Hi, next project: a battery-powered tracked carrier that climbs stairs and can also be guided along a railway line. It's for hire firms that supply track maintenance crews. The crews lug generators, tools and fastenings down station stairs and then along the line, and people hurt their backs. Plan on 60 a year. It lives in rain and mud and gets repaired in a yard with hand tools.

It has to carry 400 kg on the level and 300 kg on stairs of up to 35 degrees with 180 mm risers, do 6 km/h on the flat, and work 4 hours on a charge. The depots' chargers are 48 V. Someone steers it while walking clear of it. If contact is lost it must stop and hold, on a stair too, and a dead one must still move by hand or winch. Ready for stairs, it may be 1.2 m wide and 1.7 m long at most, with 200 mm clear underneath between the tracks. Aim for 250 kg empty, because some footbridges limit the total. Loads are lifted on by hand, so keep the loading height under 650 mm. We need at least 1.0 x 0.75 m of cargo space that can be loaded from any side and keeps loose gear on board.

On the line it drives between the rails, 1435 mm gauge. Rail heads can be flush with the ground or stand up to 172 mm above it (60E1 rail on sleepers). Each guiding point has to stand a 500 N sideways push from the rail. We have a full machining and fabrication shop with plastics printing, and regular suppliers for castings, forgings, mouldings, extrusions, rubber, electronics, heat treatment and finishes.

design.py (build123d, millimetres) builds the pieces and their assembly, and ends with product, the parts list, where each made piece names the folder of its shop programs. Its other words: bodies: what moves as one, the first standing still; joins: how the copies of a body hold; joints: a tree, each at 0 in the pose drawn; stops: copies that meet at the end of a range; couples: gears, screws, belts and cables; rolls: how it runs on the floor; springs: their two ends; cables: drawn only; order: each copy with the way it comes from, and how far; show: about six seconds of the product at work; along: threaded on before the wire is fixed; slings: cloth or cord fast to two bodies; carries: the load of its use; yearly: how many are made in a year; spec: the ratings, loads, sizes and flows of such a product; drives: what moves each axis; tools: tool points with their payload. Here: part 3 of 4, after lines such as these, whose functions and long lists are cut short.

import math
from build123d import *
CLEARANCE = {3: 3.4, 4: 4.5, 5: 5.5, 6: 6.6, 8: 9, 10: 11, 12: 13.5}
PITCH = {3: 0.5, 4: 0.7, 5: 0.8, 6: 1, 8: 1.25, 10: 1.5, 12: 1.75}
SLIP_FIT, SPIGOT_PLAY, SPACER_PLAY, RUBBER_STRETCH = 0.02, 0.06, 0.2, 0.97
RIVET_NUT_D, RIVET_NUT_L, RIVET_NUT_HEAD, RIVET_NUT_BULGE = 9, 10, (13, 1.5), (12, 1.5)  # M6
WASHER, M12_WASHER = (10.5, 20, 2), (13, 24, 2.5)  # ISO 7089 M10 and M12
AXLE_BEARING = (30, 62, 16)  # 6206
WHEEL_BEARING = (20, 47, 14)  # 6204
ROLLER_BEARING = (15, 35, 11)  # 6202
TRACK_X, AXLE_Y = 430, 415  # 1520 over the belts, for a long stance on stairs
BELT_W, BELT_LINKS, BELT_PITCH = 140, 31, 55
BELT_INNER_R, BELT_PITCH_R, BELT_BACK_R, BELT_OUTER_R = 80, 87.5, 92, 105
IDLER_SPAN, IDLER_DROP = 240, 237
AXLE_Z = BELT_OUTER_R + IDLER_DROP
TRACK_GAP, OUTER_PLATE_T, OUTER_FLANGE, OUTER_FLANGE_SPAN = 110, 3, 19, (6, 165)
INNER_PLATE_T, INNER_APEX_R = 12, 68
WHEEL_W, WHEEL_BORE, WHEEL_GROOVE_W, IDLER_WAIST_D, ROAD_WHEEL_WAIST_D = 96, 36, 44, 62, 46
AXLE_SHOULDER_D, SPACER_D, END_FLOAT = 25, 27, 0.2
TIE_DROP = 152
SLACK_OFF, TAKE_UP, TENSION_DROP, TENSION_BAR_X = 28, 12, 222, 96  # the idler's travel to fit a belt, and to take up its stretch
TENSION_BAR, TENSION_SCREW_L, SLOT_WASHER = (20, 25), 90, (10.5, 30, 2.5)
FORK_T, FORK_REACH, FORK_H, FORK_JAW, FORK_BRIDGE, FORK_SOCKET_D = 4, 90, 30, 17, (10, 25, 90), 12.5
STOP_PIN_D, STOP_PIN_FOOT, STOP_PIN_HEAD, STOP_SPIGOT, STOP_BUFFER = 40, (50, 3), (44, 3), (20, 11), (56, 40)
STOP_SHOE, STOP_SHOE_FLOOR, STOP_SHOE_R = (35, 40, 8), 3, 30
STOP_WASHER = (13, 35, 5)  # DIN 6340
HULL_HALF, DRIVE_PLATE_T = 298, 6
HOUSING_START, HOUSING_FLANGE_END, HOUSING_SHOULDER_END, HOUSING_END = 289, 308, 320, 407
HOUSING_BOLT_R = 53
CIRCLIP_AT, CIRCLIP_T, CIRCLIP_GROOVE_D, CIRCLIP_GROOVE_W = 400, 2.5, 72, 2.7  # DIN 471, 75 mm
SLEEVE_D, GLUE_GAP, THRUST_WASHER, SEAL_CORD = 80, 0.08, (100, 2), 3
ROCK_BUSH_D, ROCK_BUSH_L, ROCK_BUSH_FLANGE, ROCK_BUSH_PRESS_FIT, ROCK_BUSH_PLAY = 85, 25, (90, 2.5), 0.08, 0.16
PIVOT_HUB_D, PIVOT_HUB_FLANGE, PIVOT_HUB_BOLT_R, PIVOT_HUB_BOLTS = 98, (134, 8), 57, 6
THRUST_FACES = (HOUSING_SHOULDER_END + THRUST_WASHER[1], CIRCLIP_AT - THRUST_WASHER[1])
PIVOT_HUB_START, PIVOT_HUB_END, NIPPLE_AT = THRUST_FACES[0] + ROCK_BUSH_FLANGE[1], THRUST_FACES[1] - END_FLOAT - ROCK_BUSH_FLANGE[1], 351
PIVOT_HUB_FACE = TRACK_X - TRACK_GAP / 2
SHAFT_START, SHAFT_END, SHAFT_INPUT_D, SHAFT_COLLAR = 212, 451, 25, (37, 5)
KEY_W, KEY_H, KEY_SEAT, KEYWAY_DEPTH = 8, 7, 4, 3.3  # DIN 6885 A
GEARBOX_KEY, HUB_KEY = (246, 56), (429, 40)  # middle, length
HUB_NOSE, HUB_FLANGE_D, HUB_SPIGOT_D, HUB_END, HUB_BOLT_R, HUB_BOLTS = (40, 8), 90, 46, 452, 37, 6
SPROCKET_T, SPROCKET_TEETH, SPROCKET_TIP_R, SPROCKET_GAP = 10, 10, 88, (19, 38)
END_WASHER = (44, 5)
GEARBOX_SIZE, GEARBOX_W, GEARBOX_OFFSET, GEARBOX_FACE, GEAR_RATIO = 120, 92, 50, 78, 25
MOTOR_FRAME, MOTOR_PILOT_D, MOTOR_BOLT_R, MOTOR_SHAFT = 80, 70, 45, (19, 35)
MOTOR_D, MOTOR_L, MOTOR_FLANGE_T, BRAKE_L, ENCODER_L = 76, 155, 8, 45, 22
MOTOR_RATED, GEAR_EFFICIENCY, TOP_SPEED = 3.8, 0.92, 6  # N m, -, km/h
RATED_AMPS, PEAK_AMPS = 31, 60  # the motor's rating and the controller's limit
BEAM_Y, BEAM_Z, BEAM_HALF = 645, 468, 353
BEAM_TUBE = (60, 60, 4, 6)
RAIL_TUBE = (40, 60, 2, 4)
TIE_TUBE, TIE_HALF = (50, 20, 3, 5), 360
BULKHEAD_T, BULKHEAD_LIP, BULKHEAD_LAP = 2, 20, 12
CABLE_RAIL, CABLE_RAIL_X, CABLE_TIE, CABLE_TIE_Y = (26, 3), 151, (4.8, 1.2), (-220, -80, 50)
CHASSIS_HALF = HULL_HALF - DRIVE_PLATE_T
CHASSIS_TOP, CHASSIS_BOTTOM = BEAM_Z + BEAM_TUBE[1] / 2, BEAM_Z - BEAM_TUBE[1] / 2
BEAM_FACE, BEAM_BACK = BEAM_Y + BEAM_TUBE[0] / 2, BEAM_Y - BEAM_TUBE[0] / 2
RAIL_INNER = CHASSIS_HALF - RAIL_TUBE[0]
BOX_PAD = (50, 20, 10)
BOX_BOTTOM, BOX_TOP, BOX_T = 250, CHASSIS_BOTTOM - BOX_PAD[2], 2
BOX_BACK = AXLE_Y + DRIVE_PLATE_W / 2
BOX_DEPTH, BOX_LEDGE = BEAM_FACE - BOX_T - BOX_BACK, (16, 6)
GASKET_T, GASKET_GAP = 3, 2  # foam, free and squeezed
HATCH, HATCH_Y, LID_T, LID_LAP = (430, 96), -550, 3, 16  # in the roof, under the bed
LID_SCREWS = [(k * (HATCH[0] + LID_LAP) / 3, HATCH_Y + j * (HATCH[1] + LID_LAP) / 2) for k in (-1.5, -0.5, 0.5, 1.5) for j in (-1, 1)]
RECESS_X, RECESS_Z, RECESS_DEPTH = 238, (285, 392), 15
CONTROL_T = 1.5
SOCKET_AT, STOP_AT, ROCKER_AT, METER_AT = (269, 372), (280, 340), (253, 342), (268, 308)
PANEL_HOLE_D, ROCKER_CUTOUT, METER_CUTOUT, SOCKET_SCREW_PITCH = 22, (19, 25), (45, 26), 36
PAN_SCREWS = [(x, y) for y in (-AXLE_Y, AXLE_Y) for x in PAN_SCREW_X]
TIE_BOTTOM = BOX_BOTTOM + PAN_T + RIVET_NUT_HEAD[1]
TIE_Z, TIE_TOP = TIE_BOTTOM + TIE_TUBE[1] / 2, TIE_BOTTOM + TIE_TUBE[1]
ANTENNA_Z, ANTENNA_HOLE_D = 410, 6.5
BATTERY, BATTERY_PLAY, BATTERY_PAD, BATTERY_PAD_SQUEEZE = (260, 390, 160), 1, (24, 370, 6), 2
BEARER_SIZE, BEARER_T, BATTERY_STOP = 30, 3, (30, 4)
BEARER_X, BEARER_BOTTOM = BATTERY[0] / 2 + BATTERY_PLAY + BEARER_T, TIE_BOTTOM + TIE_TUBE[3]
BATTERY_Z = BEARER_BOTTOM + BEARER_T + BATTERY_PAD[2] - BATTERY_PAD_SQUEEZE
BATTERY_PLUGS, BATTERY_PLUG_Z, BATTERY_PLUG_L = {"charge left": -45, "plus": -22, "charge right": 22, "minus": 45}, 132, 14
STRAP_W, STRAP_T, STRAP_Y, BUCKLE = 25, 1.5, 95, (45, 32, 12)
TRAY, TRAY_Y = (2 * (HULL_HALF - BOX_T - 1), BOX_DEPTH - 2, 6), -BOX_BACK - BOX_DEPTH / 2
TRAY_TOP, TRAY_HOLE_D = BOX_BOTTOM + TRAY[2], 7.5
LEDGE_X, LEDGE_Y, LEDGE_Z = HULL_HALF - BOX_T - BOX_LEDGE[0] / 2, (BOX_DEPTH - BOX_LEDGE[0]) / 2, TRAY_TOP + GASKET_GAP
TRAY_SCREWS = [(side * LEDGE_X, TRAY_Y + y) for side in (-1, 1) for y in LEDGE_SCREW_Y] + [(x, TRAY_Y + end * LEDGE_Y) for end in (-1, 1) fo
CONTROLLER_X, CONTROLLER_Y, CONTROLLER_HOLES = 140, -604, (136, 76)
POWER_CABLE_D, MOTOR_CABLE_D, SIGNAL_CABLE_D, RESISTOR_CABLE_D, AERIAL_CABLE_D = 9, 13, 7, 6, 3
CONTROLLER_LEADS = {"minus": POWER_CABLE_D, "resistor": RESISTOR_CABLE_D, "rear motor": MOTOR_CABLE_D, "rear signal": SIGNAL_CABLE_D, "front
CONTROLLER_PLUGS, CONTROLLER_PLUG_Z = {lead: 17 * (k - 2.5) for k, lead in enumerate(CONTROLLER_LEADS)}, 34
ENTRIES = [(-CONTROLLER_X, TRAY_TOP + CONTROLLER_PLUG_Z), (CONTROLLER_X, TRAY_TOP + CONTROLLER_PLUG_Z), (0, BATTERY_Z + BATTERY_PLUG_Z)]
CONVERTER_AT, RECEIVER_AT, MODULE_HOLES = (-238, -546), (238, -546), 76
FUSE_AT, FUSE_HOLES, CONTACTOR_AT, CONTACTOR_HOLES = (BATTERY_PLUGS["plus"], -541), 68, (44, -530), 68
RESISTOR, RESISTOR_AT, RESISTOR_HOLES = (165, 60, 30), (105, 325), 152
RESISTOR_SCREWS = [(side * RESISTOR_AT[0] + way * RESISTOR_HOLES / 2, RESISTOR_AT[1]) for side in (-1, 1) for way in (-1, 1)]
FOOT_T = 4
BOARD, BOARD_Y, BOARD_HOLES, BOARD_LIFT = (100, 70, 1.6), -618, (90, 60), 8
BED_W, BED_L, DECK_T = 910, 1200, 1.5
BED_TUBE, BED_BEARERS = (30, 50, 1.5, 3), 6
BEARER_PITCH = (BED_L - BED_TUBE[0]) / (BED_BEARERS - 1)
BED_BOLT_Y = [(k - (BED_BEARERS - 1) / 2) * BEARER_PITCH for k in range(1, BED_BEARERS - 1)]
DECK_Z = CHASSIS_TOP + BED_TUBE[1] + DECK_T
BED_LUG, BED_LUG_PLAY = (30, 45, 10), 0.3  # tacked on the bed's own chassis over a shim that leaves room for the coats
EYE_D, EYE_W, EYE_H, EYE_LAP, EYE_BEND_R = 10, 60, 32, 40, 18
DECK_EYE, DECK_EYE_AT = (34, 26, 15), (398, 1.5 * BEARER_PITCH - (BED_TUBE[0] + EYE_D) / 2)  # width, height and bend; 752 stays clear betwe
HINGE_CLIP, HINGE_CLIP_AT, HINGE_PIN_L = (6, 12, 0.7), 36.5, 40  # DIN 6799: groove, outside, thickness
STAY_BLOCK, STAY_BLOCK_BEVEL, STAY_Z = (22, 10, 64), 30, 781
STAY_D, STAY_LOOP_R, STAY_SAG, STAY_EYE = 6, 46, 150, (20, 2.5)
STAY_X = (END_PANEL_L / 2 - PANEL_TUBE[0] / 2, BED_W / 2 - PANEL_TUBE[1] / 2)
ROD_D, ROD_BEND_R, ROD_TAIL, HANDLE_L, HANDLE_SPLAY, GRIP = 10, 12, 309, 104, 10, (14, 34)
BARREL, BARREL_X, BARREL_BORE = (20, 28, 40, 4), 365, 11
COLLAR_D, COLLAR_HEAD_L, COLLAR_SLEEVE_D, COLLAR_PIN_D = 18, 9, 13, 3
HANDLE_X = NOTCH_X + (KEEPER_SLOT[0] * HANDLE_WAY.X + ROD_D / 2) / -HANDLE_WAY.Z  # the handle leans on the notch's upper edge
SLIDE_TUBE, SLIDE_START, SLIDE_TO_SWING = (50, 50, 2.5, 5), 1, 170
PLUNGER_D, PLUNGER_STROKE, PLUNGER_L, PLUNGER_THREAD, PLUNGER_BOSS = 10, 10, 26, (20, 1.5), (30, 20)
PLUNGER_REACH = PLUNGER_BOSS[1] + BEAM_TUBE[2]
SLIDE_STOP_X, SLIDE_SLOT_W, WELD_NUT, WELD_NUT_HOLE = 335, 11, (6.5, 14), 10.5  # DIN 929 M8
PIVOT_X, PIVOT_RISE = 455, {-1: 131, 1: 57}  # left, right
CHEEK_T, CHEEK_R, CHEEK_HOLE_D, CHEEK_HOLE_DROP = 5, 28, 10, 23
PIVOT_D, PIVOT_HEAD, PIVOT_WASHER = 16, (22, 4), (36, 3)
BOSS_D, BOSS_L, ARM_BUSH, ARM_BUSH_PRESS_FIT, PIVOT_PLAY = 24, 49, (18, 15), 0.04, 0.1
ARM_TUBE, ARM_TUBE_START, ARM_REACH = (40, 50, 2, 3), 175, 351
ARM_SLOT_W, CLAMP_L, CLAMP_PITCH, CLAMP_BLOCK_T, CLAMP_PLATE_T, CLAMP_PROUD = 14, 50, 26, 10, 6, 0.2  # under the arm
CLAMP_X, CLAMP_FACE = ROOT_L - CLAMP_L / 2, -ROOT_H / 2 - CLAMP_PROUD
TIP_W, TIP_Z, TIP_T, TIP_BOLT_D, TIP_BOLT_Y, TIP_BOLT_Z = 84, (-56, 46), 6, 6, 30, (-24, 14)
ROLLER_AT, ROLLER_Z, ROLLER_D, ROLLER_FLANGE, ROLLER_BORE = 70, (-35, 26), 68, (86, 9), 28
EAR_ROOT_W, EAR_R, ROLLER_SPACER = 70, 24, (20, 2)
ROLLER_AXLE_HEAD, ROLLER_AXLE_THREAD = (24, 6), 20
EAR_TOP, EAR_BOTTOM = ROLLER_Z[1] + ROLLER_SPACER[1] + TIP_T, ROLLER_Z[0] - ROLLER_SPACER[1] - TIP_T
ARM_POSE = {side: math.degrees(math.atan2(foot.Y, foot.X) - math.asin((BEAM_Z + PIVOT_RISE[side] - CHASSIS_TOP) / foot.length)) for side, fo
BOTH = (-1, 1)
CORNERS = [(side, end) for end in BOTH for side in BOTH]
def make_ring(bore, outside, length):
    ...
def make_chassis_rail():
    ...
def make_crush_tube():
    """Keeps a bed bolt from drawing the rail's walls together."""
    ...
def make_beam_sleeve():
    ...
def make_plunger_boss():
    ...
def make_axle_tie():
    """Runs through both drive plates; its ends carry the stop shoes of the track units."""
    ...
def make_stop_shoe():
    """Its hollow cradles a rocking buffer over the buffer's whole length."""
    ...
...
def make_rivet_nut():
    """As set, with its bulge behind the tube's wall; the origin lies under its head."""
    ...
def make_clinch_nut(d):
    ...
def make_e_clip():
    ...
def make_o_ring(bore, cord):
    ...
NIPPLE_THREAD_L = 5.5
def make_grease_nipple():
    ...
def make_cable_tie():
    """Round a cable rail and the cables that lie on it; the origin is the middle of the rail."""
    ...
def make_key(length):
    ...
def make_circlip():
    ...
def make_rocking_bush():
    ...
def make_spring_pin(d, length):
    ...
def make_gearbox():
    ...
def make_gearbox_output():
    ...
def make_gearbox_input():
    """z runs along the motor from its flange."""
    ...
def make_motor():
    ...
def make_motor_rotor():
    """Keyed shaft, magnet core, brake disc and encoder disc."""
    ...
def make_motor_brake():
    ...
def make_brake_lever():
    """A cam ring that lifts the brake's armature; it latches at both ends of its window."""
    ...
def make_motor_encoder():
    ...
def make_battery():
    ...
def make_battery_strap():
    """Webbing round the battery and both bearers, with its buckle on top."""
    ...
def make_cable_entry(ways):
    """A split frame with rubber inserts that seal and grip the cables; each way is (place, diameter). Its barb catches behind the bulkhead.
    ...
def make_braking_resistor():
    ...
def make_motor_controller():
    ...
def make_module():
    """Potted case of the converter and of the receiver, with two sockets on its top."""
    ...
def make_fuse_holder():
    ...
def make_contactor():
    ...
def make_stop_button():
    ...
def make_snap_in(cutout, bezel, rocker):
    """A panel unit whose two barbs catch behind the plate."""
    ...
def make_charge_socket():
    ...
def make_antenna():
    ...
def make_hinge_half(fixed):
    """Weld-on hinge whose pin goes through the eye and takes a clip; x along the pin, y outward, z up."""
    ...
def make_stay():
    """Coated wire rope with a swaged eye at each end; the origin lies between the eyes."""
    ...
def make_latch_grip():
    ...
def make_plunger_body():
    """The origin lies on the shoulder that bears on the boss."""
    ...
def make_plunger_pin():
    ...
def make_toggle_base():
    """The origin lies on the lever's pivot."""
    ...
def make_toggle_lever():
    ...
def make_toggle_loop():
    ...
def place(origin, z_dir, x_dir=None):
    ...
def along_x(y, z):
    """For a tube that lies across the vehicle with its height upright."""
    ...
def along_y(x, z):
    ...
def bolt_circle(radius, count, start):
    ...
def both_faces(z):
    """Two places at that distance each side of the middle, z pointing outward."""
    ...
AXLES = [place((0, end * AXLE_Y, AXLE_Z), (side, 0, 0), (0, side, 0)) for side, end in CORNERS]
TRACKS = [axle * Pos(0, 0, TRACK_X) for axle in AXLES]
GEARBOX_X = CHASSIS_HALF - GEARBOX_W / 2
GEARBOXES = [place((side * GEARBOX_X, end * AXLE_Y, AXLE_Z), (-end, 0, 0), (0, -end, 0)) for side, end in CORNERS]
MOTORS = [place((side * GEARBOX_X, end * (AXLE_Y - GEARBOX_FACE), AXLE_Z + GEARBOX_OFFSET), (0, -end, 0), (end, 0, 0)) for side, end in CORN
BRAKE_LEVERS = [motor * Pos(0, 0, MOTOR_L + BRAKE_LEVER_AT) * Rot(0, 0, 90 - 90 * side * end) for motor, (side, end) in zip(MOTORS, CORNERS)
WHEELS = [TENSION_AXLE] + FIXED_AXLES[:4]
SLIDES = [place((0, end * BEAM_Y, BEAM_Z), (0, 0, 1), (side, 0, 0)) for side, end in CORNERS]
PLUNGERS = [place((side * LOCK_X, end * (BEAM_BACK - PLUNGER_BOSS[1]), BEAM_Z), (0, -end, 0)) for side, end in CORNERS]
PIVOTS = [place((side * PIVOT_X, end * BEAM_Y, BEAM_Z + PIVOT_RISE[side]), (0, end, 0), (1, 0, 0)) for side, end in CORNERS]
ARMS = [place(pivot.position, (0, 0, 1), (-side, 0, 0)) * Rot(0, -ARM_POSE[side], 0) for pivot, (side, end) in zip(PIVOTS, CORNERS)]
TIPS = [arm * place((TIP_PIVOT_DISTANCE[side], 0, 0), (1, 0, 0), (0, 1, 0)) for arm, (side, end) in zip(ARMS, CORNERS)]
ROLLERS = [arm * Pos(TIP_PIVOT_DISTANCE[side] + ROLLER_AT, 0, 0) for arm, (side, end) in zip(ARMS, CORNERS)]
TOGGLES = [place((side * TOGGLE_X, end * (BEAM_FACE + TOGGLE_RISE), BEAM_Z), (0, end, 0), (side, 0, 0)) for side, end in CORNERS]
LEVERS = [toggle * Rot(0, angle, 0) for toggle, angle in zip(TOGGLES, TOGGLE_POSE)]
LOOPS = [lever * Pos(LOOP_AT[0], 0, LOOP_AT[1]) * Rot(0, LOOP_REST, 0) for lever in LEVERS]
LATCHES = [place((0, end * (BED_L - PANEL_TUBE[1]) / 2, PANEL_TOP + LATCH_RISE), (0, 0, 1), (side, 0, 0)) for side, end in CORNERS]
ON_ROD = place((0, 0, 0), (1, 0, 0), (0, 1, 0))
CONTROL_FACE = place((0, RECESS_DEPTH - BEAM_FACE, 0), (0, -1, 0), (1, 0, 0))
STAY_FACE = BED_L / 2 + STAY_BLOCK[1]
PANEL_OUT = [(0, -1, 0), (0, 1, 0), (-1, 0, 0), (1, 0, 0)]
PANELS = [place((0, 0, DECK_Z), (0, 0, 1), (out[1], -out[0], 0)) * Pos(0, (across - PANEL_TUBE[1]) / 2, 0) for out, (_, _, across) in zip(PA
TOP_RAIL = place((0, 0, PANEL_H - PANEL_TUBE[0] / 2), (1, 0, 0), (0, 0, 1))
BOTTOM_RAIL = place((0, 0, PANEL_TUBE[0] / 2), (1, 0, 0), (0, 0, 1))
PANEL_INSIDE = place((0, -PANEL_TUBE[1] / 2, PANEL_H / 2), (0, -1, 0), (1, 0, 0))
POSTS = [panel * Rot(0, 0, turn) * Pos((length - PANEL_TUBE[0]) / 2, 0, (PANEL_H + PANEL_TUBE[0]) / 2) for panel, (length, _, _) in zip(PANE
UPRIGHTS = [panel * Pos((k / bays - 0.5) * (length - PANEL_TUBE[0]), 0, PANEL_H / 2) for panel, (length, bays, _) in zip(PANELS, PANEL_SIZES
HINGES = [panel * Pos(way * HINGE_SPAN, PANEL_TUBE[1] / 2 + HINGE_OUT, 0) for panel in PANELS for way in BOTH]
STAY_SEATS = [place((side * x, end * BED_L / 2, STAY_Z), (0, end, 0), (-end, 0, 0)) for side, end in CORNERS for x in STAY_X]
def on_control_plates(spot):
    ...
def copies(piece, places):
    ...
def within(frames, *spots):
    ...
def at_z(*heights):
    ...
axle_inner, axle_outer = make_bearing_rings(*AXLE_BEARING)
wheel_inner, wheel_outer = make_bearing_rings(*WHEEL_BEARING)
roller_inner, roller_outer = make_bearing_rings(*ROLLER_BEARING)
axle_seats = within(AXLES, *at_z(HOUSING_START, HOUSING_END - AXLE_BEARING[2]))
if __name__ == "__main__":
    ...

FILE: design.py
    wheel_seats = within(TRACKS, *[Pos(*wheel) * face for wheel in WHEELS for face in both_faces(WHEEL_W / 2 - WHEEL_BEARING[2])])
    roller_seats = within(ROLLERS, *at_z(ROLLER_Z[0], ROLLER_Z[1] - ROLLER_BEARING[2]))
    inner_face, outer_face = Rot(180, 0, 0) * Pos(0, 0, TRACK_GAP / 2 + INNER_PLATE_T), Pos(0, 0, TRACK_GAP / 2 + OUTER_PLATE_T)
    stop_seats = within(TRACKS, *[Pos(spot) * inner_face for spot in STOP_PINS])
    washer_seats = within(TRACKS, *[Pos(*spot) * inner_face for spot in FIXED_AXLES + [TENSION_BAR_AT]])
    stop_bolts = within(TRACKS, *[Pos(spot) * Pos(0, 0, -TRACK_GAP / 2) for spot in STOP_PINS])
    seal_seats = within(AXLES, *at_z((THRUST_FACES[0] + PIVOT_HUB_START) / 2, (THRUST_FACES[1] + PIVOT_HUB_END) / 2))
    tension_line = place((IDLER_SPAN - FORK_REACH, -TENSION_DROP, 0), (-1, 0, 0), (0, 0, 1))
    rail_x, cable_rail_z = CHASSIS_HALF - RAIL_TUBE[0] / 2, TIE_TOP + CABLE_RAIL[1] / 2
    bed_z, bed_x = CHASSIS_TOP + BED_TUBE[1] / 2, (BED_W - BED_TUBE[0]) / 2
    cheeks = [place((0, way * (SLIDE_TUBE[0] + CHEEK_T) / 2, 0), (0, -1, 0), (1, 0, 0)) for way in BOTH]
    arm_tube = place((ARM_TUBE_START, 0, CLAMP_FACE - ARM_TUBE[2] + ARM_TUBE[1] / 2), (1, 0, 0), (0, 1, 0))
    clamps = within(ARMS, Pos(CLAMP_X, 0, CLAMP_FACE - ARM_TUBE[2]) * Rot(180, 0, 0))
    nut_seats = within(ROLLERS, Pos(0, 0, EAR_BOTTOM) * Rot(180, 0, 0))
    hooks = [arm * place((PIVOT_RISE[side], 0, 0), (-side * end, 0, 0), (0, -side * end, 0)) for arm, (side, end) in zip(ARMS, CORNERS)]
    bed_bolts = [place((side * CHASSIS_HALF, y, BEAM_Z), (side, 0, 0)) for side in BOTH for y in BED_BOLT_Y]
    from_below = lambda spots, z: [place((x, y, z), (0, 0, -1)) for x, y in spots]
    slide_stops = [(side * SLIDE_STOP_X, end * BEAM_Y) for side, end in CORNERS]
    socket_holes = within(on_control_plates(SOCKET_AT), *[Pos(way * SOCKET_SCREW_PITCH / 2, 0) for way in BOTH])
    on_rear_bulkhead = lambda spots: [place((x, BOX_BACK - BULKHEAD_T, z), (0, -1, 0), (1, 0, 0)) for x, z in spots]
    antenna_seat = place((0, BOX_BACK, ANTENNA_Z), (0, 1, 0))
    entry_seats = [place((x, BULKHEAD_T - BOX_BACK, z), (0, 1, 0), (math.copysign(1, x), 0, 0)) for x, z in ENTRIES]
    side_entry = make_cable_entry([(CONTROLLER_PLUGS[lead], d) for lead, d in CONTROLLER_LEADS.items()])
    middle_entry = make_cable_entry(zip(BATTERY_PLUGS.values(), (SIGNAL_CABLE_D, POWER_CABLE_D, SIGNAL_CABLE_D, AERIAL_CABLE_D)))
    module, switch = make_module(), make_snap_in(ROCKER_CUTOUT, (21, 27), True)

    assembly = Compound(children=[
        *copies(make_chassis_rail(), [along_y(side * rail_x, BEAM_Z) for side in BOTH]),  # Chassis rail
        *copies(make_crush_tube(), [place((side * RAIL_INNER, y, BEAM_Z), (side, 0, 0)) for side in BOTH for y in BED_BOLT_Y]),  # Crush tube
        *copies(make_beam_sleeve(), [Rot(0, 0, turn) * along_x(-BEAM_Y, BEAM_Z) for turn in (0, 180)]),  # Beam sleeve
        *copies(make_plunger_boss(), within(PLUNGERS, *at_z(-PLUNGER_BOSS[1]))),  # Plunger boss
        *copies(make_nut(8, *WELD_NUT), from_below(slide_stops, CHASSIS_BOTTOM)),  # Weld nut
        *copies(make_drive_plate(), within(AXLES, *at_z(CHASSIS_HALF))),  # Drive plate
        *copies(make_axle_tie(), [along_x(end * AXLE_Y, TIE_Z) for end in BOTH]),  # Axle tie
        *copies(make_stop_shoe(), within(AXLES, *[place((way * TIE_TUBE[0] / 2, TIE_Z - AXLE_Z, TIE_HALF - STOP_SHOE[1] / 2), (way, 0, 0), (0, 1, 0)) for way in BOTH])),  # Stop shoe
        Rot(0, 0, 180) * make_front_bulkhead(),  # Front bulkhead-1
        Location() * make_rear_bulkhead(),  # Rear bulkhead-1
        *copies(make_battery_bearer(), [Rot(0, 0, turn) * along_y(-BEARER_X, BEARER_BOTTOM) for turn in (0, 180)]),  # Battery bearer
        *copies(make_battery_stop(), [place((0, end * ((BATTERY[1] + BATTERY_STOP[1]) / 2 + BATTERY_PLAY), BEARER_BOTTOM + BEARER_T + BATTERY_STOP[0] / 2), (1, 0, 0), (0, 0, 1)) for end in BOTH]),  # Battery stop
        *copies(make_rivet_nut(), from_below(PAN_SCREWS, TIE_BOTTOM)),  # Rivet nut
        *copies(make_cable_rail(), [along_y(side * CABLE_RAIL_X, cable_rail_z) for side in BOTH]),  # Cable rail
        *copies(make_cable_tie(), [Pos(0, y, 0) * along_y(side * CABLE_RAIL_X, cable_rail_z) for side in BOTH for y in CABLE_TIE_Y]),  # Cable tie
        *copies(make_box_pad(), [Pos(side * (HULL_HALF - 2 * BOX_T - BOX_PAD[0] / 2), -y, CHASSIS_BOTTOM) for y in (BEAM_FACE - BOX_T - BOX_PAD[1] / 2, BOX_BACK + BOX_PAD[1]) for side in BOTH]),  # Box pad
        Location() * make_box_shell(),  # Box shell-1
        CONTROL_FACE * Pos(0, 0, RECESS_DEPTH - BOX_T) * make_box_face(),  # Box face-1
        *copies(make_box_ledge(), [Pos(side * LEDGE_X, TRAY_Y, LEDGE_Z) for side in BOTH]),  # Box ledge
        Pos(0, TRAY_Y - LEDGE_Y, LEDGE_Z) * Rot(0, 0, 90) * make_front_ledge(),  # Front ledge-1
        Pos(0, TRAY_Y + LEDGE_Y, LEDGE_Z) * Rot(0, 0, 90) * make_back_ledge(),  # Back ledge-1
        Pos(0, BOX_T - BEAM_FACE, LEDGE_Z + BOX_LEDGE[1]) * make_vent_baffle(),  # Vent baffle-1

        Pos(0, 0, TRAY_TOP) * make_floor_gasket(),  # Floor gasket-1
        Pos(0, 0, BOX_TOP) * make_lid_gasket(),  # Lid gasket-1
        Pos(0, 0, BOX_TOP + GASKET_GAP) * make_box_lid(),  # Box lid-1
        *copies(make_clinch_nut(4), from_below(LID_SCREWS, BOX_TOP - BOX_T)),  # Lid nut
        *copies(make_cap_screw(4, 10), [Pos(x, y, BOX_TOP + GASKET_GAP + LID_T) for x, y in LID_SCREWS]),  # Lid screw
        *copies(side_entry, entry_seats[:2]),  # Side cable entry
        entry_seats[2] * middle_entry,  # Middle cable entry-1
        CONTROL_FACE * make_control_plate(-1),  # Left control plate-1
        CONTROL_FACE * make_control_plate(1),  # Right control plate-1
        Location() * make_belly_pan(),  # Belly pan-1
        *copies(make_button_screw(6, 16), from_below(PAN_SCREWS, BOX_BOTTOM)),  # Pan screw

        *copies(make_stop_button(), on_control_plates(STOP_AT)),  # Emergency stop button
        *copies(make_ring(PANEL_HOLE_D, 27, 6), within(on_control_plates(STOP_AT), *at_z(-CONTROL_T - 6))),  # Stop button nut
        on_control_plates(ROCKER_AT)[0] * switch,  # Main switch-1
        on_control_plates(ROCKER_AT)[1] * switch,  # Stair mode switch-1
        *copies(make_snap_in(METER_CUTOUT, (48, 29), False), on_control_plates(METER_AT)),  # Battery meter
        *copies(make_charge_socket(), on_control_plates(SOCKET_AT)),  # Charge socket
        *copies(make_clinch_nut(3), within(socket_holes, Pos(0, 0, -CONTROL_T) * Rot(180, 0, 0))),  # Socket nut
        *copies(make_cap_screw(3, 6), within(socket_holes, *at_z(2.5))),  # Socket screw
        Pos(0, 0, TRAY_TOP - TRAY[2]) * make_electronics_plate(),  # Electronics plate-1
        *copies(make_button_screw(6, 16), from_below(TRAY_SCREWS, BOX_BOTTOM)),  # Plate screw
        *copies(make_motor_controller(), [Pos(side * CONTROLLER_X, CONTROLLER_Y, TRAY_TOP) for side in BOTH]),  # Motor controller
        Pos(*CONVERTER_AT, TRAY_TOP) * Rot(0, 0, 90) * module,  # Converter-1
        Pos(*RECEIVER_AT, TRAY_TOP) * Rot(0, 0, 90) * module,  # Radio receiver-1
        Pos(*CONTACTOR_AT, TRAY_TOP) * make_contactor(),  # Contactor-1
        Pos(*FUSE_AT, TRAY_TOP) * Rot(0, 0, 90) * make_fuse_holder(),  # Main fuse-1
        *copies(make_cap_screw(4, 10), [Pos(x, y, TRAY_TOP + FOOT_T) for x, y in UNIT_SCREWS]),  # Unit screw
        *copies(make_ring(3.2, 6, BOARD_LIFT), [Pos(x, y, TRAY_TOP) for x, y in BOARD_SCREWS]),  # Board spacer
        Pos(0, BOARD_Y, TRAY_TOP + BOARD_LIFT) * make_control_board(),  # Control board-1
        *copies(make_cap_screw(3, 14), [Pos(x, y, TRAY_TOP + BOARD_LIFT + BOARD[2]) for x, y in BOARD_SCREWS]),  # Board screw
        *copies(make_battery_pad(), [Pos(side * (BEARER_X - (BEARER_SIZE + BEARER_T) / 2), 0, BEARER_BOTTOM + BEARER_T) for side in BOTH]),  # Battery pad
        Pos(0, 0, BATTERY_Z) * make_battery(),  # Battery-1
        *copies(make_battery_strap(), [Pos(0, end * STRAP_Y, 0) for end in BOTH]),  # Battery strap
        *copies(make_braking_resistor(), on_rear_bulkhead([(side * RESISTOR_AT[0], RESISTOR_AT[1]) for side in BOTH])),  # Braking resistor
        *copies(make_clinch_nut(4), within(on_rear_bulkhead(RESISTOR_SCREWS), Pos(0, 0, -BULKHEAD_T) * Rot(180, 0, 0))),  # Resistor nut
        *copies(make_cap_screw(4, 10), within(on_rear_bulkhead(RESISTOR_SCREWS), *at_z(FOOT_T))),  # Resistor screw
        antenna_seat * make_antenna(),  # Antenna-1
        antenna_seat * Pos(0, 0, -BULKHEAD_T - 3.2) * make_nut(6, 3.2),  # Antenna nut-1

        *copies(make_gearbox(), GEARBOXES),  # Gearbox
        *copies(make_gearbox_output(), within(AXLES, *at_z(GEARBOX_X))),  # Gearbox output
        *copies(make_gearbox_input(), MOTORS),  # Gearbox input
        *copies(make_motor(), MOTORS),  # Motor
        *copies(make_motor_rotor(), MOTORS),  # Motor rotor
        *copies(make_motor_brake(), within(MOTORS, *at_z(MOTOR_L))),  # Motor brake
        *copies(make_brake_lever(), BRAKE_LEVERS),  # Brake lever
        *copies(make_motor_encoder(), within(MOTORS, *at_z(MOTOR_L + BRAKE_L))),  # Motor encoder
        *copies(make_cap_screw(5, 20), within(within(MOTORS, *at_z(MOTOR_FLANGE_T)), *bolt_circle(MOTOR_BOLT_R, 4, 45))),  # Motor screw
        *copies(make_axle_housing(), AXLES),  # Axle housing
        *copies(make_pivot_sleeve(), AXLES),  # Pivot sleeve
        *copies(make_inner_thrust_washer(), within(AXLES, *at_z(HOUSING_SHOULDER_END))),  # Inner thrust washer
        *copies(make_outer_thrust_washer(), within(AXLES, *at_z(THRUST_FACES[1]))),  # Outer thrust washer
        *copies(make_cap_screw(10, 35), within(within(AXLES, *at_z(HOUSING_FLANGE_END)), *bolt_circle(HOUSING_BOLT_R, 4, 45))),  # Housing screw
        *copies(axle_inner, axle_seats),  # Axle bearing inner
        *copies(axle_outer, axle_seats),  # Axle bearing outer
        *copies(make_drive_shaft(), AXLES),  # Drive shaft
        *copies(make_shaft_spacer(), within(AXLES, *at_z(HOUSING_START + AXLE_BEARING[2]))),  # Shaft spacer
        *copies(make_key(GEARBOX_KEY[1]), within(AXLES, Pos(SHAFT_INPUT_D / 2 - KEY_SEAT, 0, GEARBOX_KEY[0]))),  # Gearbox key
        *copies(make_key(HUB_KEY[1]), within(AXLES, Pos(AXLE_BEARING[0] / 2 - KEY_SEAT, 0, HUB_KEY[0]))),  # Hub key
        *copies(make_sprocket_hub(), AXLES),  # Sprocket hub
        *copies(make_sprocket(), within(TRACKS, *at_z(-SPROCKET_T / 2))),  # Sprocket
        *copies(make_cap_screw(8, 20), within(within(TRACKS, *at_z(SPROCKET_T / 2)), *bolt_circle(HUB_BOLT_R, HUB_BOLTS, 30))),  # Sprocket screw
        *copies(make_end_washer(), within(AXLES, *at_z(HUB_END))),  # End washer
        *copies(make_hex_bolt(10, 25), within(AXLES, *at_z(HUB_END + END_WASHER[1]))),  # Shaft bolt

        *copies(make_inner_track_plate(), within(TRACKS, *at_z(-TRACK_GAP / 2 - INNER_PLATE_T))),  # Inner track plate
        *copies(make_outer_track_plate(), within(TRACKS, *at_z(TRACK_GAP / 2))),  # Outer track plate
        *copies(make_pivot_hub(), AXLES),  # Pivot hub
        *copies(make_cap_screw(8, 20), within(within(AXLES, *at_z(PIVOT_HUB_FACE + PIVOT_HUB_FLANGE[1])), *bolt_circle(PIVOT_HUB_BOLT_R, PIVOT_HUB_BOLTS, 30))),  # Pivot hub screw
        *copies(make_rocking_stop_pin(), stop_seats),  # Rocking stop pin
        *copies(make_ring(RUBBER_STRETCH * STOP_PIN_D, *STOP_BUFFER), within(stop_seats, *at_z(STOP_PIN_FOOT[1]))),  # Rocking buffer
        *copies(make_ring(*STOP_WASHER), stop_bolts),  # Stop washer
        *copies(make_hex_bolt(12, 40), within(stop_bolts, *at_z(STOP_WASHER[2]))),  # Stop bolt
        *copies(make_rocking_bush(), within(AXLES, Pos(0, 0, THRUST_FACES[0]), Pos(0, 0, THRUST_FACES[1] - END_FLOAT) * Rot(180, 0, 0))),  # Rocking bush
        *copies(make_o_ring(ROCK_BUSH_FLANGE[0], SEAL_CORD), seal_seats),  # Pivot seal
        *copies(make_grease_nipple(), within(AXLES, place((PIVOT_HUB_D / 2, 0, NIPPLE_AT), (1, 0, 0)))),  # Grease nipple
        *copies(make_circlip(), within(AXLES, *at_z(CIRCLIP_AT))),  # Circlip
        *copies(make_wheel_axle(), within(TRACKS, *[Pos(*spot) for spot in WHEELS])),  # Wheel axle
        *copies(make_frame_post(), within(TRACKS, Pos(0, -TIE_DROP))),  # Frame post
        *copies(make_idler(), within(TRACKS, *[Pos(*spot) for spot in WHEELS[:2]])),  # Idler
        *copies(make_road_wheel(), within(TRACKS, *[Pos(*spot) for spot in WHEELS[2:]])),  # Road wheel
        *copies(wheel_inner, wheel_seats),  # Wheel bearing inner
        *copies(wheel_outer, wheel_seats),  # Wheel bearing outer
        *copies(make_wheel_spacer(), within(TRACKS, *[Pos(*spot) * face for spot in WHEELS[1:] for face in both_faces(WHEEL_W / 2)])),  # Wheel spacer
        *copies(make_fork_spacer(), within(TRACKS, *[Pos(*TENSION_AXLE) * face for face in both_faces(WHEEL_W / 2)])),  # Fork spacer
        *copies(make_tension_fork(), within(TRACKS, Pos(*TENSION_AXLE))),  # Tension fork
        *copies(make_fork_bridge(), within(TRACKS, Pos(IDLER_SPAN - FORK_REACH - FORK_BRIDGE[0] / 2, -TENSION_DROP))),  # Fork bridge
        *copies(make_tension_bar(), within(TRACKS, Pos(*TENSION_BAR_AT))),  # Tension bar
        *copies(make_hex_bolt(12, TENSION_SCREW_L), within(TRACKS, tension_line * Pos(0, 0, TENSION_SCREW_L))),  # Tension screw
        *copies(make_nut(12, 6), within(TRACKS, Pos(TENSION_BAR_X - TENSION_BAR[0] / 2, -TENSION_DROP) * Rot(0, -90, 0))),  # Jam nut
        *copies(make_hex_bolt(10, 25), within(TRACKS, *[Pos(*spot) * outer_face for spot in FIXED_AXLES + [TENSION_BAR_AT]])),  # Axle bolt
        *copies(make_ring(*WASHER), washer_seats),  # Plate washer
        *copies(make_hex_bolt(10, 30), within(washer_seats, *at_z(WASHER[2]))),  # Long axle bolt
        *copies(make_ring(*SLOT_WASHER), within(TRACKS, Pos(*TENSION_AXLE) * inner_face, Pos(*TENSION_AXLE) * outer_face)),  # Slot washer
        *copies(make_hex_bolt(10, 25), within(TRACKS, Pos(*TENSION_AXLE) * outer_face * Pos(0, 0, SLOT_WASHER[2]))),  # Slot bolt
        *copies(make_hex_bolt(10, 30), within(TRACKS, Pos(*TENSION_AXLE) * inner_face * Pos(0, 0, SLOT_WASHER[2]))),  # Long slot bolt
        *copies(make_track_belt(), [Pos(side * TRACK_X, 0, 0) * along_x(end * AXLE_Y, AXLE_Z) for side, end in CORNERS]),  # Track belt

        *copies(make_bed_side(), [along_y(side * bed_x, bed_z) for side in BOTH]),  # Bed side
        *copies(make_bed_bearer(), [along_x((k - (BED_BEARERS - 1) / 2) * BEARER_PITCH, bed_z) for k in range(BED_BEARERS)]),  # Bed bearer
        Pos(0, 0, DECK_Z - DECK_T) * make_deck(),  # Deck-1
        *copies(make_bed_lug(), [place((side * (RAIL_INNER - BED_LUG_PLAY), y, BEAM_Z), (-side, 0, 0), (0, -side, 0)) for side in BOTH for y in BED_BOLT_Y]),  # Bed lug
        *copies(make_ring(*WASHER), bed_bolts),  # Bed washer
        *copies(make_hex_bolt(10, 55), within(bed_bolts, *at_z(WASHER[2]))),  # Bed bolt
        *copies(make_lashing_eye(), [Pos(side * (bed_x - (BED_TUBE[0] + EYE_D) / 2), end * BEARER_PITCH, CHASSIS_TOP) for side, end in CORNERS]),  # Lashing eye
        *copies(make_deck_eye(), [place((side * DECK_EYE_AT[0], end * DECK_EYE_AT[1], CHASSIS_TOP + BED_TUBE[1]), (0, 0, -1), (0, 1, 0)) for side, end in CORNERS]),  # Deck eye
        *copies(make_hinge_half(True), HINGES),  # Hinge pin leaf
        *copies(make_hinge_half(False), HINGES),  # Hinge eye leaf
        *copies(make_e_clip(), within(HINGES, ON_ROD * Pos(0, 0, HINGE_CLIP_AT) * Rot(0, 0, 180))),  # Hinge clip
        *copies(make_end_top_rail(), within(PANELS[:2], TOP_RAIL)),  # End top rail
        *copies(make_side_top_rail(), within(PANELS[2:], TOP_RAIL)),  # Side top rail
        *copies(make_end_bottom_rail(), within(PANELS[:2], BOTTOM_RAIL)),  # End bottom rail
        *copies(make_side_bottom_rail(), within(PANELS[2:], BOTTOM_RAIL)),  # Side bottom rail
        *copies(make_corner_post(), POSTS),  # Corner post
        *copies(make_upright(), UPRIGHTS),  # Upright
        *copies(make_end_panel_sheet(), within(PANELS[:2], PANEL_INSIDE)),  # End panel sheet
        *copies(make_side_panel_sheet(), within(PANELS[2:], PANEL_INSIDE)),  # Side panel sheet
        *copies(make_stay_block(), STAY_SEATS),  # Stay block
        *copies(make_stay(), [place((side * sum(STAY_X) / 2, end * STAY_FACE, STAY_Z), (0, end, 0), (-end, 0, 0)) for side, end in CORNERS]),  # Stay
        *copies(make_button_screw(8, 12), within(STAY_SEATS, *at_z(STAY_BLOCK[1] + STAY_EYE[1]))),  # Stay screw
        *copies(make_latch_barrel(), within(LATCHES, ON_ROD * Pos(0, 0, BARREL_X))),  # Latch barrel
        *copies(make_latch_keeper(-1), [LATCHES[0], LATCHES[3]]),  # Left-hand keeper
        *copies(make_latch_keeper(1), [LATCHES[1], LATCHES[2]]),  # Right-hand keeper
        *copies(make_latch_rod(), LATCHES),  # Latch rod
        *copies(make_latch_grip(), within(LATCHES, Pos(HANDLE_X, 0, 0) * Rot(0, -HANDLE_SPLAY, 0) * Pos(0, 0, -HANDLE_L))),  # Latch grip
        *copies(make_latch_spring(), within(LATCHES, ON_ROD * Pos(0, 0, COLLAR_SEAT))),  # Latch spring
        *copies(make_spring_collar(), within(LATCHES, ON_ROD * Pos(0, 0, COLLAR_SEAT))),  # Spring collar
        *copies(make_spring_pin(COLLAR_PIN_D, COLLAR_D), within(LATCHES, Pos(COLLAR_PIN_X, 0, -COLLAR_D / 2))),  # Collar pin

        *copies(make_slide_tube(), SLIDES),  # Slide tube
        *copies(make_wear_pad(), within(SLIDES, *[Rot(90 * k, 0, 0) * Pos(0, 0, SLIDE_TUBE[1] / 2) for k in range(4)])),  # Wear pad
        *copies(make_cheek(-1), within(SLIDES[::2], *cheeks)),  # Tall cheek
        *copies(make_cheek(1), within(SLIDES[1::2], *cheeks)),  # Short cheek
        *copies(make_button_screw(8, 16), from_below(slide_stops, CHASSIS_BOTTOM - WELD_NUT[0])),  # Slide stop screw
        *copies(make_plunger_body(), PLUNGERS),  # Plunger body
        *copies(make_plunger_pin(), PLUNGERS),  # Plunger pin
        *copies(make_pivot_pin(), PIVOTS),  # Pivot pin
        *copies(make_ring(CLEARANCE[10], *PIVOT_WASHER), within(PIVOTS, *at_z(BEAM_TUBE[0] / 2))),  # Pivot washer
        *copies(make_button_screw(10, 20), within(PIVOTS, *at_z(BEAM_TUBE[0] / 2 + PIVOT_WASHER[1]))),  # Pivot screw
        *copies(make_pivot_boss(), PIVOTS),  # Pivot boss
        *copies(make_ring(PIVOT_D, ARM_BUSH[0] + ARM_BUSH_PRESS_FIT, ARM_BUSH[1]), within(PIVOTS, *both_faces(BOSS_L / 2 - ARM_BUSH[1]))),  # Arm bush
        *copies(make_arm_root(), ARMS),  # Arm root
        *copies(make_arm_tube(-1), within(ARMS[::2], arm_tube)),  # Long arm tube
        *copies(make_arm_tube(1), within(ARMS[1::2], arm_tube)),  # Short arm tube
        *copies(make_arm_hook(), hooks),  # Arm hook
        *copies(make_clamp_block(), within(ARMS, Pos(CLAMP_X, 0, CLAMP_FACE))),  # Clamp block
        *copies(make_clamp_plate(), clamps),  # Clamp plate
        *copies(make_button_screw(8, 20), within(clamps, *[Pos(way * CLAMP_PITCH / 2, 0, CLAMP_PLATE_T) for way in BOTH])),  # Clamp screw
        *copies(make_tip_plate(), TIPS),  # Tip plate
        *copies(make_roller_base(), within(TIPS, *at_z(TIP_T))),  # Roller base
        *copies(make_hex_bolt(TIP_BOLT_D, 12), within(TIPS, *[Pos(way * TIP_BOLT_Y, z, 2 * TIP_T) for way in BOTH for z in TIP_BOLT_Z])),  # Tip bolt
        *copies(make_roller_ear(), within(ROLLERS, *at_z(EAR_BOTTOM, EAR_TOP - TIP_T))),  # Roller ear
        *copies(make_guide_roller(), ROLLERS),  # Guide roller
        *copies(roller_inner, roller_seats),  # Roller bearing inner
        *copies(roller_outer, roller_seats),  # Roller bearing outer
        *copies(make_roller_sleeve(), within(ROLLERS, *at_z(ROLLER_Z[0] + ROLLER_BEARING[2]))),  # Roller sleeve
        *copies(make_roller_spacer(), within(ROLLERS, *at_z(ROLLER_Z[0] - ROLLER_SPACER[1], ROLLER_Z[1]))),  # Roller spacer
        *copies(make_roller_axle(), ROLLERS),  # Roller axle
        *copies(make_ring(*M12_WASHER), nut_seats),  # Roller washer
        *copies(make_nut(12, 14.4), within(nut_seats, *at_z(M12_WASHER[2]))),  # Roller nut
        *copies(make_toggle_base(), TOGGLES),  # Draw latch base
        *copies(make_toggle_lever(), LEVERS),  # Draw latch lever
        *copies(make_toggle_loop(), LOOPS),  # Draw latch loop
    ])

# ---------------------------------------------------------------- product

YELLOW, ZINC = "#e8a800 paint", "zinc steel"
S235, S355, SHEET, BAR = "mild steel S235", "structural steel S355", "steel DC01", "free-cutting steel 11SMnPb30"


def made(material, finish, *names):
    return {name: {"folder": name.lower().replace(" ", "_").replace("-", "_"), "material": material, "finish": finish} for name in names}


def bought(what, *names, **more):
    return {name: {"bought": what, **more} for name in names}


def thread(d, start, end, male=False, pitch=None):
    return {"male": male, "d": d, "pitch": pitch or PITCH[d], "from": list(start), "to": list(end)}


GEARBOX_NAME = f"helical-hypoid gearbox size 50, ratio {GEAR_RATIO}:1, 130 N m rated, 200 N m peak, hollow shaft 25, lip seals"
MOTOR_NAME = ("brushless motor 48 V 1200 W, 3000 rpm rated, 4800 rpm with field weakening, frame 80, IP65, with Hall sensors, thermistor, 1024-line encoder, "
              "and spring-applied brake 8 N m with latching hand release and its switch")
TOGGLE_NAME = "weld-on draw latch with sprung wire loop, 3 kN"
PLUNGER_NAME = "spring-loaded index plunger M20 x 1.5 with rest position, thread 24 long, pin 10, stroke 10"
HINGE_NAME = "weld-on hinge 13 x 72 with grooved pin"
WHEEL_BEARING_NAME = "ball bearing 6204-2RS 20 x 47 x 14, with two O-rings in its outer ring against creep"
gearbox_threads = [thread(10, (p.X, p.Y, way * GEARBOX_W / 2), (p.X, p.Y, way * (GEARBOX_W / 2 - 24))) for way in BOTH for p in (s.position for s in bolt_circle(HOUSING_BOLT_R, 4, 45))]
gearbox_threads += [thread(5, (GEARBOX_FACE, GEARBOX_OFFSET + p.X, p.Y), (GEARBOX_FACE - 14, GEARBOX_OFFSET + p.X, p.Y)) for p in (s.position for s in bolt_circle(MOTOR_BOLT_R, 4, 45))]

pieces = {
    **made(S235, YELLOW, "Chassis rail", "Crush tube", "Beam sleeve", "Plunger boss", "Drive plate", "Stop shoe", "Battery bearer", "Battery stop", "Cable rail", "Box pad", "Box ledge",
           "Front ledge", "Back ledge", "Bed side", "Bed bearer", "Bed lug", "Lashing eye", "Deck eye", "End top rail", "Side top rail", "End bottom rail", "Side bottom rail", "Corner post", "Upright",
           "Stay block", "Latch barrel", "Left-hand keeper", "Right-hand keeper", "Tall cheek", "Short cheek", "Pivot boss",
           "Clamp block", "Tip plate", "Roller base", "Roller ear"),
    **made(S355, YELLOW, "Axle tie", "Slide tube", "Arm root", "Long arm tube", "Short arm tube", "Arm hook", "Clamp plate"),  # the folded root is of the cold-forming grade S355MC
    **made(SHEET, YELLOW, "Front bulkhead", "Rear bulkhead", "Box shell", "Box face", "Left control plate", "Right control plate", "Deck"),
    **made("aluminium 5052-H32", YELLOW, "Belly pan", "Box lid", "End panel sheet", "Side panel sheet"),
    **made("aluminium 5052-H32", "black paint", "Vent baffle"),
    **made(S235, ZINC, "Outer track plate", "Tension fork", "Fork bridge", "Tension bar", "End washer", "Shaft spacer"),
    **made("aluminium 6061-T6", "black anodised aluminium", "Axle housing", "Rocking stop pin", "Frame post"),
    **made("aluminium 6061-T6", "#26282a paint", "Inner track plate", "Pivot hub"),

    **made(BAR, ZINC, "Wheel axle", "Wheel spacer", "Fork spacer", "Spring collar", "Roller spacer", "Roller sleeve"),
    **made("steel C45", ZINC, "Pivot pin", "Guide roller"),
    **made("steel C45", YELLOW, "Roller axle"),
    **made("steel C45", "blackened steel", "Sprocket", "Sprocket hub"),
    **made("alloy steel 42CrMo4", "blackened steel", "Drive shaft"),
    **made("stainless steel 304", "stainless steel", "Latch rod", "Latch spring", "Pivot sleeve", "Inner thrust washer", "Outer thrust washer", "Wear pad"),
    **made("acetal (POM)", "#1c1c1e plastic", "Idler", "Road wheel"),
    **made("aluminium 5052-H32", "aluminium", "Electronics plate"),
    **made("foam", "black rubber", "Battery pad", "Floor gasket", "Lid gasket"),  # closed-cell EPDM
    **made("FR4", "green", "Control board"),
    **bought(GEARBOX_NAME, "Gearbox", material="aluminium", finish="#8a949c paint", grams=2500, threads=gearbox_threads),
    **bought(GEARBOX_NAME, "Gearbox output", material="steel", finish="steel", grams=950),
    **bought(GEARBOX_NAME, "Gearbox input", material="steel", finish="steel", grams=450),
    **bought(MOTOR_NAME, "Motor", material="aluminium", finish="black paint", grams=2300),
    **bought(MOTOR_NAME, "Motor rotor", material="steel", finish="steel", grams=1300),
    **bought(MOTOR_NAME, "Motor brake", material="steel", finish=ZINC, grams=850),
    **bought(MOTOR_NAME, "Brake lever", material="steel", finish=ZINC, grams=65),
    **bought(MOTOR_NAME, "Motor encoder", material="plastic", finish="black plastic", grams=60),
    **bought(f"rubber track belt {BELT_W} x {BELT_PITCH} x {BELT_LINKS}, steel cords and drive bars", "Track belt", material="rubber", finish="#232426 rubber", grams=5800),
    **bought("lithium iron phosphate battery 48 V 50 Ah with protection board 100 A, thermistor and fused charge ports", "Battery", material="plastic", finish="#20324a plastic", grams=21000),
    **bought(f"dual-channel brushless motor controller 48 V 2 x {PEAK_AMPS} A with braking chopper, brake outputs and encoder inputs", "Motor controller", material="aluminium", finish="aluminium", grams=850),
    **bought("aluminium-clad braking resistor 6.8 ohm 200 W with thermostat, IP65", "Braking resistor", material="aluminium", finish="aluminium", grams=480),
    **bought("split cable entry frame 116 x 32, snap-in, IP54, with rubber inserts for six cables", "Side cable entry", material="PA6", finish="black plastic", grams=35),
    **bought("split cable entry frame 116 x 32, snap-in, IP54, with rubber inserts for four cables", "Middle cable entry", material="PA6", finish="black plastic", grams=38),
    **bought("polyester webbing strap 25 x 1000 with cam buckle, 2.5 kN", "Battery strap", material="webbing", finish="black plastic", grams=85, flexible=True),
    **bought("DC-DC converter 48 V to 12 V 5 A, fused input", "Converter", material="aluminium", finish="aluminium", grams=110),
    **bought("radio receiver 2.4 GHz 5 V with failsafe and antenna socket", "Radio receiver", material="plastic", finish="black plastic", grams=40),
    **bought("DC contactor 200 A with precharge and terminal boots, coil 12 V 6 W", "Contactor", material="plastic", finish="black plastic", grams=400),
    **bought("fuse 100 A 58 V in covered holder, with a tap fused at 5 A", "Main fuse", material="plastic", finish="#a02018 plastic", grams=80),
    **bought("stub antenna 2.4 GHz, bulkhead mount", "Antenna", material="plastic", finish="black plastic", grams=20, threads=[thread(6, (0, 0, 0), (0, 0, -10), True)]),
    **bought("emergency stop button 22 mm, twist release, 1 NC 5 A", "Emergency stop button", material="plastic", finish="#b01c24 plastic", grams=35,
             threads=[thread(PANEL_HOLE_D, (0, 0, 0), (0, 0, -12), True, 1)]),
    **bought("ring nut M22 x 1", "Stop button nut", material="plastic", finish="black plastic", grams=3, threads=[thread(PANEL_HOLE_D, (0, 0, 0), (0, 0, 6), False, 1)]),
    **bought("snap-in rocker switch 60 V 16 A", "Main switch", material="plastic", finish="#8c1c1c plastic", grams=12),
    **bought("snap-in rocker switch 12 V 6 A", "Stair mode switch", material="plastic", finish="#481414 plastic", grams=12),
    **bought("snap-in battery meter 48 V, 48 x 29", "Battery meter", material="plastic", finish="#1c2230 plastic", grams=20),
    **bought("capped charging socket 58 V 15 A, flange mount", "Charge socket", material="plastic", finish="#2a2a28 plastic", grams=20),
    **bought("nylon spacer 3.2 x 6 x 8", "Board spacer", material="PA6", finish="white plastic", grams=0.2),
    **bought("polyurethane bush 40 x 56 x 40, 90 Shore A", "Rocking buffer", material="TPU", finish="black rubber", grams=60),
    **bought("flanged bronze bush 80 x 85 x 25 with grease grooves", "Rocking bush", material="bronze", finish="bronze", grams=155),
    **bought("ORING 90x3", "Pivot seal", material="rubber NBR"),
    **bought("grease nipple DIN 71412 A M6", "Grease nipple", material="steel", finish=ZINC, grams=3, threads=[thread(6, (0, 0, 0), (0, 0, -NIPPLE_THREAD_L), True)]),
    **bought("bronze bush 16 x 18 x 15", "Arm bush", material="bronze", finish="bronze", grams=7),
    **bought("circlip DIN 471 75 x 2.5", "Circlip", material="spring steel", finish="blackened steel", grams=25, flexible=True),
    **bought("parallel key DIN 6885 A 8 x 7 x 56", "Gearbox key", material="steel", finish="steel", grams=24),
    **bought("parallel key DIN 6885 A 8 x 7 x 40", "Hub key", material="steel", finish="steel", grams=17),
    **bought("ball bearing 6206-2RS 30 x 62 x 16", "Axle bearing inner", material="steel", finish="steel", grams=60),
    **bought("ball bearing 6206-2RS 30 x 62 x 16", "Axle bearing outer", material="steel", finish="steel", grams=140),
    **bought(WHEEL_BEARING_NAME, "Wheel bearing inner", material="steel", finish="steel", grams=32),
    **bought(WHEEL_BEARING_NAME, "Wheel bearing outer", material="steel", finish="steel", grams=74),
    **bought("BEARING 6202", "Roller bearing inner", "Roller bearing outer"),
    **bought(HINGE_NAME, "Hinge pin leaf", "Hinge eye leaf", material="steel", finish=YELLOW, grams=70),
    **bought(TOGGLE_NAME, "Draw latch base", material="steel", finish=YELLOW, grams=60),
    **bought(TOGGLE_NAME, "Draw latch lever", material="steel", finish=YELLOW, grams=100),
    **bought(TOGGLE_NAME, "Draw latch loop", material="steel", finish=YELLOW, grams=22),
    **bought("PVC-coated wire rope 6 mm with swaged eyes", "Stay", material="wire rope", finish="black plastic", grams=50, flexible=True),
    **bought("vinyl grip cap 10 x 32", "Latch grip", material="rubber", finish="black rubber", grams=4),
    **bought(PLUNGER_NAME, "Plunger body", material="steel", finish=ZINC, grams=100, threads=[thread(PLUNGER_THREAD[0], (0, 0, 0), (0, 0, -PLUNGER_REACH), True, PLUNGER_THREAD[1])]),
    **bought(PLUNGER_NAME, "Plunger pin", material="hardened steel", finish="blackened steel", grams=48),
    **bought("large washer 11 x 36 x 3", "Pivot washer", material="steel", finish=ZINC, grams=22),
    **bought("large washer ISO 7093, 10.5 x 30 x 2.5", "Slot washer", material="steel", finish=ZINC, grams=12),
    **bought("hexagon weld nut DIN 929 M8", "Weld nut", material="steel", finish=YELLOW, grams=5, threads=[thread(8, (0, 0, 0), (0, 0, WELD_NUT[0]))]),
    **bought("blind rivet nut M6, flat head, grip 0.5 to 3", "Rivet nut", material="steel", finish=ZINC, grams=4, set=True, threads=[thread(6, (0, 0, -TIE_TUBE[2] - 1), (0, 0, -RIVET_NUT_L))]),
    **bought("cable tie 4.8 x 120, black", "Cable tie", material="PA6", finish="black plastic", grams=0.6, flexible=True),
    **bought("CLINCH M3", "Socket nut"),
    **bought("CLINCH M4", "Lid nut", "Resistor nut"),
    **bought("DIN6799 6", "Hinge clip", finish="stainless steel"),
    **bought("ISO7380 M10x20 with thread lock", "Pivot screw", finish="blackened steel"),
    **bought("ISO7380 M8x12 with thread lock", "Stay screw", finish=ZINC),
    **bought("ISO7380 M8x16 with thread lock", "Slide stop screw", finish=ZINC),
    **bought("ISO7380 M6x16 with thread lock", "Pan screw", "Plate screw"),
    **bought("ISO7380 M8x20", "Clamp screw", finish=ZINC),
    **bought("ISO4762 M3x6 with thread lock", "Socket screw"),
    **bought("ISO4762 M3x14 with thread lock", "Board screw"),
    **bought("ISO4762 M4x10 with thread lock", "Unit screw", "Lid screw", "Resistor screw"),
    **bought("ISO4762 M5x20 with thread lock", "Motor screw"),
    **bought("ISO4762 M8x20 with thread lock", "Sprocket screw", "Pivot hub screw"),
    **bought("ISO4762 M10x35 with thread lock", "Housing screw"),
    **bought("ISO4017 M6x12 with thread lock", "Tip bolt", finish=YELLOW),
    **bought("ISO4017 M10x25 with thread lock", "Axle bolt", "Slot bolt", "Shaft bolt", finish="blackened steel"),
    **bought("ISO4017 M10x30 with thread lock", "Long axle bolt", "Long slot bolt", finish="blackened steel"),
    **bought("ISO4017 M10x55 with thread lock", "Bed bolt"),
    **bought("ISO4017 M12x40 with thread lock", "Stop bolt", finish="blackened steel"),
    **bought("ISO4017 M12x90", "Tension screw"),
    **bought("ISO4035 M12", "Jam nut"),
    **bought("ISO4035 M6 with thread lock", "Antenna nut"),
    **bought("ISO7040 M12", "Roller nut", finish=YELLOW),
    **bought("ISO7089 M10", "Plate washer", "Bed washer"),
    **bought("ISO7089 M12", "Roller washer"),
    **bought("hardened washer DIN 6340, 13 x 35 x 5", "Stop washer", material="steel", finish=ZINC, grams=33),
    **bought("slotted spring pin ISO 8752, 3 x 18", "Collar pin", material="spring steel", finish="blackened steel", grams=0.6),
}
pieces["Tension bar"]["threads"] = [thread(12, (-TENSION_BAR[0] / 2, 0, 0), (TENSION_BAR[0] / 2, 0, 0))]
pieces["Roller axle"]["threads"] = [thread(12, (0, 0, EAR_BOTTOM - 1), (0, 0, EAR_BOTTOM - ROLLER_AXLE_THREAD), True)]


def nth(name, unit, per=1, pick=None):
    """Names of the copies that belong to that corner or panel, which has `per` of them."""
    return [f"{name}-{unit * per + i + 1}" for i in (range(per) if pick is None else pick)]


def one(name, unit=0):
    return f"{name}-{unit + 1}"


def every(name, count):
    return nth(name, 0, count)


def joined(how, these, those):
    return [[a, b, how] for a in these for b in those]


def paired(how, these, those):
    return [[a, b, how] for a, b in zip(these, those)]


def put(names, way=None, travel=0, **more):
    return {"put": [names] if isinstance(names, str) else names, **({"from": list(way), "travel": travel} if way else {}), **more}


def group(name, *steps):
    return {"group": name, "steps": list(steps)}


def axis_of(frame, local=(0, 0, 1)):
    return (frame * Pos(local)).position - frame.position


def joint(name, kind, on, frame, axis, **more):
    return {"name": name, "type": kind, "on": on, "moves": name, "at": list(frame.position), "axis": list(axis), **more}


X, Y, Z = Vector(1, 0, 0), Vector(0, 1, 0), Vector(0, 0, 1)
CORNER_NAMES = ["front left", "front right", "rear left", "rear right"]
WHEEL_NAMES = ["tension idler", "fixed idler", "first road wheel", "second road wheel", "third road wheel"]
ARM_SWING = {side: 270 - ARM_POSE[side] for side in BOTH}
SLACK_OFF_TURN = 360 * SLACK_OFF / PITCH[12]
SPROCKET_SPEED = TOP_SPEED / 3.6 * 1000 / BELT_PITCH_R * 180 / math.pi

bodies, joins, joints, stops, couples, drives, springs, slings = {"chassis": []}, [], [], [], [], [], [], []

# Chassis and box: MIG welded in a fixture, then powder coated
rails, sleeves, ties, pads, bulkheads = every("Chassis rail", 2), every("Beam sleeve", 2), every("Axle tie", 2), every("Box pad", 4), ["Front bulkhead-1", "Rear bulkhead-1"]
cradle, battery_stops, cable_rails, rivet_nuts = every("Battery bearer", 2), every("Battery stop", 2), every("Cable rail", 2), every("Rivet nut", len(PAN_SCREWS))
control_plates, ledges, entries = ["Left control plate-1", "Right control plate-1"], every("Box ledge", 2), every("Side cable entry", 2) + ["Middle cable entry-1"]
lid_nuts, resistor_nuts = every("Lid nut", len(LID_SCREWS)), every("Resistor nut", len(RESISTOR_SCREWS))
joins += joined("weld", rails, sleeves + bulkheads) + paired("weld", every("Drive plate", 4), rails * 2) + joined("weld", cradle, ties + battery_stops) + joined("weld", ties, cable_rails)
joins += paired("weld", pads, [sleeves[0]] * 2 + rails) + joined("weld", ["Box shell-1"], ["Box face-1", *control_plates, *ledges, *pads]) + joined("weld", ["Box face-1"], control_plates)
joins += joined("weld", ["Box shell-1"], [bulkheads[0], *nth("Drive plate", 0, 2)]) + joined("weld", ["Front ledge-1"], ["Box face-1", *ledges]) + joined("weld", ["Back ledge-1"], [bulkheads[0], *ledges])
for k in range(2):
    joins += joined("weld", [rails[k]], nth("Crush tube", k, 4)) + joined("weld", [sleeves[k]], nth("Plunger boss", k, 2) + nth("Weld nut", k, 2))
    joins += joined("weld", [ties[k], bulkheads[k]], nth("Drive plate", k, 2)) + joined("weld", [ties[k]], [bulkheads[k], *nth("Stop shoe", k, 4)])
    joins += joined("press", [control_plates[k]], nth("Socket nut", k, 2)) + joined("tie", nth("Cable tie", k, len(CABLE_TIE_Y)), [cable_rails[k]])
joins += paired("crimp", rivet_nuts, [ties[y > 0] for x, y in PAN_SCREWS]) + joined("press", ["Box shell-1"], lid_nuts) + joined("press", [bulkheads[1]], resistor_nuts)
joins += paired("glue", every("Battery pad", 2), cradle) + joined("tie", every("Battery strap", 2), ["Battery-1", *cradle]) + joined("glue", ["Vent baffle-1"], ["Box face-1"])
joins += paired("glue", ["Floor gasket-1", "Lid gasket-1"], ["Electronics plate-1", "Box shell-1"]) + joined("snap", entries, [bulkheads[0]])
joins += paired("snap", ["Main switch-1", "Stair mode switch-1"] + every("Battery meter", 2), control_plates * 2)
order = [
    put(rails), *[put(nth("Crush tube", k, 4), X * side, 50) for k, side in enumerate(BOTH)],
    *[step for k, end in enumerate(BOTH) for step in (put(sleeves[k], Y * end, 30), put(nth("Plunger boss", k, 2), Y * -end, 30))], put(every("Weld nut", 4), -Z, 20),
    put(nth("Drive plate", 0, 4, (0, 2)), -X, 30), put(ties, X, 80), put(nth("Drive plate", 0, 4, (1, 3)), X, 80),
    *[put([nth("Stop shoe", k, 2)[way == side] for k, (side, end) in enumerate(CORNERS)], Y * way, 20) for way in BOTH],
    group("rear bulkhead", put(bulkheads[1]), put(resistor_nuts, Y, 10)), put("@rear bulkhead", Y, 70), put(bulkheads[0], -Y, 70),
    put(cradle, Z, 40), put(battery_stops + cable_rails, Z, 40), put(pads, -Z, 30),
    group("control plates", put(control_plates), put(every("Socket nut", 4), Y, 10)),
    group("box", put("Box shell-1"), put(lid_nuts, -Z, 10), put("Box face-1", -Y, 20), put("@control plates", Y, 220), put(ledges, -Z, 30), put(["Front ledge-1", "Back ledge-1"], -Z, 30)),
    put("@box", path=[list(-Y * 2), list(-Z * 200)]), put(rivet_nuts, -Z, 20),
]

# Bed and panels: MIG welded; the deck is stitch welded from below, and the panels' sheets are bonded in after coating
bearers, bed_sides = every("Bed bearer", BED_BEARERS), every("Bed side", 2)
joins += joined("weld", bed_sides, bearers) + joined("weld", ["Deck-1"], bed_sides + bearers) + paired("weld", every("Bed lug", 8), bearers[1:-1] * 2)
joins += paired("weld", every("Lashing eye", 4), bed_sides * 2)
joins += paired("weld", every("Deck eye", 4), [bearers[1]] * 2 + [bearers[-2]] * 2)
bed_steps = [put(bed_sides), put(bearers, Z, 60), put("Deck-1", Z, 20), put(every("Bed lug", 8) + every("Lashing eye", 4), -Z, 30), put(every("Deck eye", 4), Z, 50),
             *[put(nth("Hinge pin leaf", k, 2), out, 20) for k, out in enumerate(PANEL_OUT)]]
panel_steps = []
